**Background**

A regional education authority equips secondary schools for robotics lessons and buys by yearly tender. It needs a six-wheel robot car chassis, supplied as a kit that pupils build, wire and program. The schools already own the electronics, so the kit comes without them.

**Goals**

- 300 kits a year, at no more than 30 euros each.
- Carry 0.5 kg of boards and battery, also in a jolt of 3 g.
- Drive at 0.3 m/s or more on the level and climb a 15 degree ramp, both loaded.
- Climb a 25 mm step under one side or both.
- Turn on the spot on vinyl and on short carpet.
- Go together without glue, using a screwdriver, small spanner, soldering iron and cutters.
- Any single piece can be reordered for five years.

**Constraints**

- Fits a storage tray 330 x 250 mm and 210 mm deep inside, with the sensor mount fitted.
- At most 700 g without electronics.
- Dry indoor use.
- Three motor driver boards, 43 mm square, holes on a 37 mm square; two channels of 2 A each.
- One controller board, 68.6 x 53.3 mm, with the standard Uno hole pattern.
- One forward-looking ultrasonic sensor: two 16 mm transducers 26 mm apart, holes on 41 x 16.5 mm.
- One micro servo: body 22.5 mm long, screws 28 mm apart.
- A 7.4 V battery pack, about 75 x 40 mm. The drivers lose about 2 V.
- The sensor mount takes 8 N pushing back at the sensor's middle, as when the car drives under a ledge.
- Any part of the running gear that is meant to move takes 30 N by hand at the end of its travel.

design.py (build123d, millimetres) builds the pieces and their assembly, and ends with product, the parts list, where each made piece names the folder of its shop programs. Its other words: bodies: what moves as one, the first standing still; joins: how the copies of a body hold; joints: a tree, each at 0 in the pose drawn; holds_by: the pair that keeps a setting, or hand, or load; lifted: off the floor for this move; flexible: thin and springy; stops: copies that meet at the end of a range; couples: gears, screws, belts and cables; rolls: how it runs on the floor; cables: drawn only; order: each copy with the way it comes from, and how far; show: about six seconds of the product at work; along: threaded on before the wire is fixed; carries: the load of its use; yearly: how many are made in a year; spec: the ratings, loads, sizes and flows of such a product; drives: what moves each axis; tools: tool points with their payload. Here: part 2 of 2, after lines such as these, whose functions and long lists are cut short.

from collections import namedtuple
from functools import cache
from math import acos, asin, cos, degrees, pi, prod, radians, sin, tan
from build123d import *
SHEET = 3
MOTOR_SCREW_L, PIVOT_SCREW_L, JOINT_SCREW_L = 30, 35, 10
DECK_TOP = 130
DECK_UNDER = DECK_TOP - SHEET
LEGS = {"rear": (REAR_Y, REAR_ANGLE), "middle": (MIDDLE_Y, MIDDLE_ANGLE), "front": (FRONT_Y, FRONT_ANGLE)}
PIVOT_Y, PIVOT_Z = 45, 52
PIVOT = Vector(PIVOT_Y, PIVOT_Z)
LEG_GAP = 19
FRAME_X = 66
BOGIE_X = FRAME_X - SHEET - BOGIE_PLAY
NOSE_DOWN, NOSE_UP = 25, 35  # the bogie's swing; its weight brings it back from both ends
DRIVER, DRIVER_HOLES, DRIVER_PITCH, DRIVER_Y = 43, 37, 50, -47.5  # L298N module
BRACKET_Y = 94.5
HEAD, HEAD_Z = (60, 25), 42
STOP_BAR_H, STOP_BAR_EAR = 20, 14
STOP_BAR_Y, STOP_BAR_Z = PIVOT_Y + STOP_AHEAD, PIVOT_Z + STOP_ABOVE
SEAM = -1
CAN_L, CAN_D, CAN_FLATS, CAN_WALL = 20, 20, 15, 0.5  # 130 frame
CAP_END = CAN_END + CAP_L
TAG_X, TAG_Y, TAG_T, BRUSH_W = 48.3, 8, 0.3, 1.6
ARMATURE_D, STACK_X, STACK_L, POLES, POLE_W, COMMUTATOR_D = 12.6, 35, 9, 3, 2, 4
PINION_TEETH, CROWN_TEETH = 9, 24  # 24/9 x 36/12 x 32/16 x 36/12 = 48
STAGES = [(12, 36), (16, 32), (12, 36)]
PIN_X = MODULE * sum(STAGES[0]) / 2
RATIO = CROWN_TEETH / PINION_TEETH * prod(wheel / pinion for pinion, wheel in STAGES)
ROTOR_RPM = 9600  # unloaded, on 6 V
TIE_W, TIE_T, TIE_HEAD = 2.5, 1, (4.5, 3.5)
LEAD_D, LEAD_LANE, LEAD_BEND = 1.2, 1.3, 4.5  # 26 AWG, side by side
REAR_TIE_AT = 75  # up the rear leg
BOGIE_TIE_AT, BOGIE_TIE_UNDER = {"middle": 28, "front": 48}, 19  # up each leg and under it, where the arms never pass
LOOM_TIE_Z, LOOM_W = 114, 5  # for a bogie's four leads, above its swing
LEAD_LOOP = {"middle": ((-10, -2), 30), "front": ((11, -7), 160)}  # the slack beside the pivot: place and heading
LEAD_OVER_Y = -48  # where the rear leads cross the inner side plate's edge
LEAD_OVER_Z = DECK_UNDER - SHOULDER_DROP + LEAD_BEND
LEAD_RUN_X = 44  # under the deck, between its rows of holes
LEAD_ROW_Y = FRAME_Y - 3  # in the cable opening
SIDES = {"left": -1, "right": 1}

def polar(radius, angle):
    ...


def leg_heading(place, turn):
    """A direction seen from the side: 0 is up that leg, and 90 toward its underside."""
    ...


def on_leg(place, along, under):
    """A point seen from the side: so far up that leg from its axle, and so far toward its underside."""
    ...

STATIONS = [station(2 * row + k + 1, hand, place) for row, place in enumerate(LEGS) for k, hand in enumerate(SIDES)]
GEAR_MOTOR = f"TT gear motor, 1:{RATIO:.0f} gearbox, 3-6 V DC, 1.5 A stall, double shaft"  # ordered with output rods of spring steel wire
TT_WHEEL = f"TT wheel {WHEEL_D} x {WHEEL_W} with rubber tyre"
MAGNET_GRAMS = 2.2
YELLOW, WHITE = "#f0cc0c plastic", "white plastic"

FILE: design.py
MOTOR_PARTS = {  # copies in one motor, what turns them, material, finish
    "Gearbox case": (1, None, "ABS", YELLOW),
    "Gearbox cover": (1, None, "ABS", YELLOW),
    "Gearbox screw": (2, None, "cold-heading steel C10C", "zinc steel"),
    "Gear pin": (1, None, "steel C45", "steel"),
    "Motor can": (1, None, "steel DC01", "zinc steel"),
    "Motor bush": (1, None, "sintered bronze", "bronze"),
    "Magnet": (2, None, "ferrite", "dark grey paint"),
    "End cap": (1, None, "PA6", "black plastic"),
    "Plus brush": (1, None, "phosphor bronze", "brass"),
    "Minus brush": (1, None, "phosphor bronze", "brass"),
    "Motor strap": (1, None, "PVC", "clear"),
    "Armature": (1, "rotor", "electrical steel M400-50A", "steel"),
    "Winding": (1, "rotor", "copper", "copper"),
    "Commutator": (1, "rotor", "copper", "copper"),
    "Motor pinion": (1, "rotor", "acetal (POM)", WHITE),
    "Crown gear": (1, "crown gear", "acetal (POM)", WHITE),
    "Second gear": (1, "second gear", "acetal (POM)", WHITE),
    "Third gear": (1, "third gear", "acetal (POM)", WHITE),
    "Output gear": (1, "wheel", "acetal (POM)", WHITE),
    "Output stub": (1, "wheel", "acetal (POM)", WHITE),
    "Output rod": (1, "wheel", "steel EN 10270-1 SM", "steel"),  # spring wire, for a push on the wheel
}

GEARS = ("third gear", "second gear", "crown gear", "rotor")
FORWARD = (-1, 0, 0)  # the axis about which a wheel rolls forward


def copies(name, *numbers):
    return [f"{name}-{n}" for n in numbers]


def motor_copies(s, *turned_by):
    """The parts of one gear motor: all, or those that turn with the bodies named (None: its case)."""
    return [f"{name}-{(s.n - 1) * count + k + 1}" for name, (count, body, _, _) in MOTOR_PARTS.items()
            for k in range(count) if not turned_by or body in turned_by]


def motor_fasteners(name, *stations):
    return [f"{name}-{2 * s.n - k}" for s in stations for k in (1, 0)]


def on_side(side):
    """Rear, middle and front drive."""
    return [s for s in STATIONS if s.side == side]


def drive_joints(s):
    axle, pin = s.motor.origin, s.motor.from_local_coords((PIN_X, 0, 0))
    axes = {"wheel": (axle, FORWARD), "third gear": (pin, FORWARD), "second gear": (axle, FORWARD), "crown gear": (pin, FORWARD),
            "rotor": (s.motor.from_local_coords((STACK_X, 0, SEAM)), -s.motor.z_dir.X * s.motor.x_dir)}
    return [{"name": f"{s.name} {body}", "type": "hinge", "on": s.carrier, "moves": f"{s.name} {body}", "at": at, "axis": axis}
            for body, (at, axis) in axes.items()]


def gear_train(s):
    meshes = zip(GEARS, ("wheel", *GEARS), [-wheel / pinion for pinion, wheel in reversed(STAGES)] + [CROWN_TEETH / PINION_TEETH],
                 ("Third gear", "Second gear", "Crown gear", "Motor pinion"), ("Output gear", "Third gear", "Second gear", "Crown gear"))
    return [{"follows": f"{s.name} {body}", "drive": f"{s.name} {driver}", "ratio": ratio, "between": [f"{a}-{s.n}", f"{b}-{s.n}"], "unit": True}
            for body, driver, ratio, a, b in meshes]


def lead(s, pole):
    # One motor lead from its solder tag to the deck's cable opening; pole is 1 or -1
    def at(body, x, point, heading):
        """A point of the way, seen from the side."""
        return [body, (s.side * x, point.X, point.Y), (0, *tuple(polar(1, heading))[:2])]

    def by_leg(x, along, under, turn):
        return at(s.carrier, x, on_leg(s.place, along, under), leg_heading(s.place, turn))

    def inboard(x, y, z):
        return ["frame", (s.side * x, y, z), (-s.side, 0, 0)]

    tag = s.motor.from_local_coords((TAG_X, pole * TAG_Y, SEAM - (CAN_FLATS + TAG_T) / 2))
    tag_x, wall_x = abs(tag.X), FRAME_X - (LEG_GAP - LEAD_D) / 2
    low = 1 if (pole * s.motor.y_dir).Z < 0 else -1  # the tag on the leg's underside, or the other
    lane = 2 * on_side(s.side).index(s) + (low < 0)
    if s.carrier == "frame":  # up the leg, under its tie, and over the inner side plate
        over_y, heading = LEAD_OVER_Y + low * LEAD_D / 2, 0
        way = [by_leg(tag_x, TAG_X, low * TAG_Y, 0), by_leg(tag_x, CAP_END + 1, low * TAG_Y, 0),
               *[by_leg(wall_x, REAR_TIE_AT + end * TIE_W, low * LEAD_D / 2, 0) for end in (-1, 1)]]
    else:  # round the motor's end, under its tie, in a slack loop past the pivot, up the stop bar and under the loom tie
        ahead = 1 if s.place == "front" else -1
        over_y, heading = STOP_BAR_Y + ahead * (LEAD_D - low * LEAD_D / 2), 180
        tie_at, tie_x, bar_x = BOGIE_TIE_AT[s.place] - low * LEAD_D / 2, BOGIE_X + (LEG_GAP - LEAD_D) / 2, FRAME_X + low * LEAD_LANE / 2
        beside = BOGIE_TIE_UNDER - LEAD_BEND - LEAD_LANE * (low > 0)
        way = [by_leg(tag_x, TAG_X, TAG_Y, 90)] if low > 0 else [
            by_leg(tag_x, TAG_X, -TAG_Y, 0), *[by_leg(tag_x, TAG_X + LEAD_BEND, end * (TAG_Y - LEAD_BEND), 90) for end in (-1, 1)]]
        if s.place == "middle":
            way += [by_leg(tie_x, along, beside, 180) for along in (TAG_X - LEAD_BEND, tie_at + LEAD_BEND)]
        loop, loop_heading = LEAD_LOOP[s.place]
        way += [by_leg(tie_x, tie_at, BOGIE_TIE_UNDER, 90), at(s.carrier, tie_x, PIVOT + Vector(loop), loop_heading),
                *[at("frame", bar_x, Vector(STOP_BAR_Y + ahead * SHEET, STOP_BAR_Z + end * STOP_BAR_H / 2), 90) for end in (-1, 1)],
                at("frame", wall_x, Vector(over_y, LOOM_TIE_Z - TIE_W), 90)]
    row_x, row_z, bend = (2 * len(LEGS) - 0.5 - lane) * LEAD_LANE, DECK_UNDER + SHEET / 2, LEAD_BEND + lane * LEAD_LANE
    way += [at("frame", wall_x, Vector(over_y, LEAD_OVER_Z - LEAD_BEND), 90), inboard(wall_x - LEAD_BEND, over_y, LEAD_OVER_Z),
            at("frame", LEAD_RUN_X, Vector((over_y + LEAD_ROW_Y) / 2, row_z - bend), heading),
            inboard(row_x + bend, LEAD_ROW_Y, row_z - bend), at("frame", row_x, Vector(LEAD_ROW_Y, row_z), 90)]
    return {"d": LEAD_D, "finish": "red plastic" if pole < 0 else "black plastic", "through": way}


def put(names, way, travel):
    return {"put": names, "from": way, "travel": travel}


def clamp_steps(*stations):
    way = stations[0].motor.z_dir
    return [put(motor_fasteners("Motor screw", *stations), -way, 35), put(motor_fasteners("Motor nut", *stations), way, 10)]


def side_steps(hand, k):
    """The bogie and the side frame of one side, each built up on its inner plate, and joined and wired before the deck covers them."""
    rear, middle, front = on_side(SIDES[hand])
    out = Vector(rear.side, 0, 0)
    return [
        {"group": f"{hand} bogie", "steps": [
            {"put": copies("Bogie plate", k + 2)},
            put(motor_copies(middle), out, 25),
            put(motor_copies(front), out, 25),
            put(copies("Bogie plate", k), out, 20),
            *clamp_steps(middle, front),
            {"put": copies("Lead tie", middle.n, front.n), "in_place": "tied"}]},
        {"group": f"{hand} side", "steps": [
            {"put": copies("Inner side plate", k)},
            put(copies("Cross spacer", k), out, 10),
            put(copies("Stop bar", k), out, 10),
            put(motor_copies(rear), out, 25),
            {"put": copies("Lead tie", rear.n), "in_place": "tied"},
            put(copies("Outer side plate", k), out, 20),
            *clamp_steps(rear),
            put(copies("Spacer nut", k), (0, 1, 0), 8),
            put(copies("Spacer screw", k), out, 15),
            put([f"@{hand} bogie"], (0, 0, -1), 55),
            put(copies("Pivot screw", k), out, 40),
            put(copies("Pivot nut", k), -out, 12),
            {"put": copies("Loom tie", k), "in_place": "tied"},
            put(copies("Deck nut", 3 * k - 2, 3 * k - 1), out, 10),
            put(copies("Deck nut", 3 * k), -out, 10)]},
        put([f"@{hand} side"], (0, 0, -1), 20),
        put(copies("Deck screw", 3 * k - 2, 3 * k - 1, 3 * k), (0, 0, 1), 15)]


def drive(roll, left, right, seconds):
    return {"move": {"roll": roll, "left bogie": left, "right bogie": right}, "seconds": seconds, "steady": True}


product = {
    "name": "Six-wheel MDF rover chassis",
    "yearly": 300,
    "pieces": {
        **{name: {"folder": name.lower().replace(" ", "_"), "material": "MDF", "finish": "MDF"}
           for name in ("Deck", "Sensor bracket", "Sensor brace", "Outer side plate", "Inner side plate", "Cross spacer", "Stop bar", "Bogie plate")},
        **{name: {"bought": GEAR_MOTOR, "material": material, "finish": finish, **({"grams": MAGNET_GRAMS} if name == "Magnet" else {})}
           for name, (_, _, material, finish) in MOTOR_PARTS.items()},
        "Wheel": {"bought": TT_WHEEL, "material": "ABS", "finish": YELLOW},
        "Tyre": {"bought": TT_WHEEL, "material": "rubber", "finish": "black rubber"},
        **{name: {"bought": "cable tie 100 x 2.5", "material": "PA6", "finish": "black plastic", "flexible": True}
           for name in ("Lead tie", "Loom tie")},
        **{name: {"bought": f"ISO7045 M3x{length}", "finish": "zinc steel"} for name, length in (
            ("Motor screw", MOTOR_SCREW_L), ("Pivot screw", PIVOT_SCREW_L), ("Deck screw", JOINT_SCREW_L), ("Spacer screw", JOINT_SCREW_L))},
        **{name: {"bought": "ISO4032 M3", "finish": "zinc steel"} for name in ("Motor nut", "Deck nut", "Spacer nut")},
        "Pivot nut": {"bought": "ISO10511 M3", "finish": "zinc steel"},
    },
    "bodies": {
        "frame": ["Deck-1"],
        **{f"{hand} bogie": copies("Bogie plate", k, k + 2) + [
            name for s in on_side(side)[1:] for name in motor_copies(s, None) + motor_fasteners("Motor screw", s) + motor_fasteners("Motor nut", s) + copies("Lead tie", s.n)]
           for k, (hand, side) in enumerate(SIDES.items(), 1)},
        **{f"{s.name} wheel": motor_copies(s, "wheel") + [f"Wheel-{s.n}", f"Tyre-{s.n}"] for s in STATIONS},
        **{f"{s.name} {body}": motor_copies(s, body) for s in STATIONS for body in GEARS},
    },
    "joins": [
        *[[f"Wheel-{s.n}", f"{'Output gear' if s.motor.z_dir.X * s.side > 0 else 'Output stub'}-{s.n}", "press"] for s in STATIONS],
        *[[tie, f"Inner side plate-{k}", "tie"] for k in (1, 2) for tie in (f"Lead tie-{k}", f"Loom tie-{k}")],
        *[[f"Lead tie-{s.n}", f"Bogie plate-{k}", "tie"] for k, side in enumerate(SIDES.values(), 1) for s in on_side(side)[1:]],
    ],
    "joints": [
        *[{"name": f"{hand} bogie", "type": "hinge", "on": "frame", "moves": f"{hand} bogie", "at": (side * BOGIE_X, PIVOT_Y, PIVOT_Z), "axis": (1, 0, 0),
           "range": [-NOSE_DOWN, NOSE_UP], "holds_by": "load", "lifted": True} for hand, side in SIDES.items()],
        *[joint for s in STATIONS for joint in drive_joints(s)],
    ],
    "stops": [{"joint": f"{hand} bogie", "at": end, "between": [f"Bogie plate-{k}", f"Stop bar-{k}"]}
              for k, hand in enumerate(SIDES, 1) for end in (-NOSE_DOWN, NOSE_UP)],
    "couples": [couple for s in STATIONS for couple in gear_train(s)],
    "drives": [{"joint": f"{s.name} wheel", "by": [f"Gearbox case-{s.n}", f"Output gear-{s.n}"], "rated": 0.03, "peak": 0.08, "speed": round(6 * ROTOR_RPM / RATIO)}
               for s in STATIONS],
    "rolls": {"along": [0, 1, 0], "wheels": [[f"{s.name} wheel", f"Tyre-{s.n}"] for s in STATIONS]},
    "tools": [{"on": "Deck-1", "at": (0, 0, DECK_TOP), "payload_kg": 0.5}],
    "carries": [{"on": ["Deck-1"], "newtons": 5}],
    # The kit is sold without boards, sensor or battery. The bridges have screw terminals, so the leads have tinned ends and no plug;
    #   each is 100 longer than drawn, to reach from the deck's cable opening to its terminal
    # Motor rail: the buyer's 7.4 V two-cell pack with its protection board, through a slow 5 A fuse and the main switch (which is
    #   the stop), to three L298N bridges (2 A a channel) on the deck; about 5.4 V at each motor, 0.2 A unloaded, 1.5 A stalled.
    # Logic rail: 5 V, 0.2 A, from a bridge's regulator to the buyer's Arduino Uno and HC-SR04.
    # One bridge each for the rear, middle and front motors: channel A to the left one, channel B to the right, by a red and a black
    #   26 AWG lead (2.2 A) to that motor's tags. There is no brake, encoder or fan.
    "cables": [lead(s, pole) for s in STATIONS for pole in (1, -1)],
    "order": [
        {"put": ["Deck-1"]},
        *[step for k, hand in enumerate(SIDES, 1) for step in side_steps(hand, k)],
        {"group": "sensor mount", "steps": [
            {"put": ["Sensor bracket-1"]},
            put(copies("Sensor brace", 1, 2), (0, -1, 0), 10)]},
        put(["@sensor mount"], (0, 0, 1), 10),
        put(["Deck nut-7"], (0, 1, 0), 10),
        put(["Deck screw-7"], (0, 0, -1), 15),
        *[put([f"Wheel-{s.n}", f"Tyre-{s.n}"], (s.side, 0, 0), 15) for s in STATIONS],
    ],
    "show": [drive(120, 0, 0, 1), drive(200, 25, 0, 0.8), drive(300, -20, 25, 1), drive(380, 0, -20, 0.8), drive(440, 0, 0, 0.6), drive(0, 0, 0, 2)],
    "spec": {
        "size": [300, 220, None],
        "grams": 620,
        "volts": 6,
        "loads": [
            {"on": "Deck-1", "newtons": 15, "way": (0, 0, -1), "at": (0, DRIVER_Y, DECK_TOP)},  # the payload in a jolt of 3 g
            {"on": "Sensor bracket-1", "newtons": 8, "way": (0, -1, 0), "at": (0, BRACKET_Y, DECK_TOP + HEAD_Z)},
            *[{"joint": f"{hand} bogie", "newtons": 30} for hand in SIDES],  # pushed to its stops by hand
        ],
    },
}
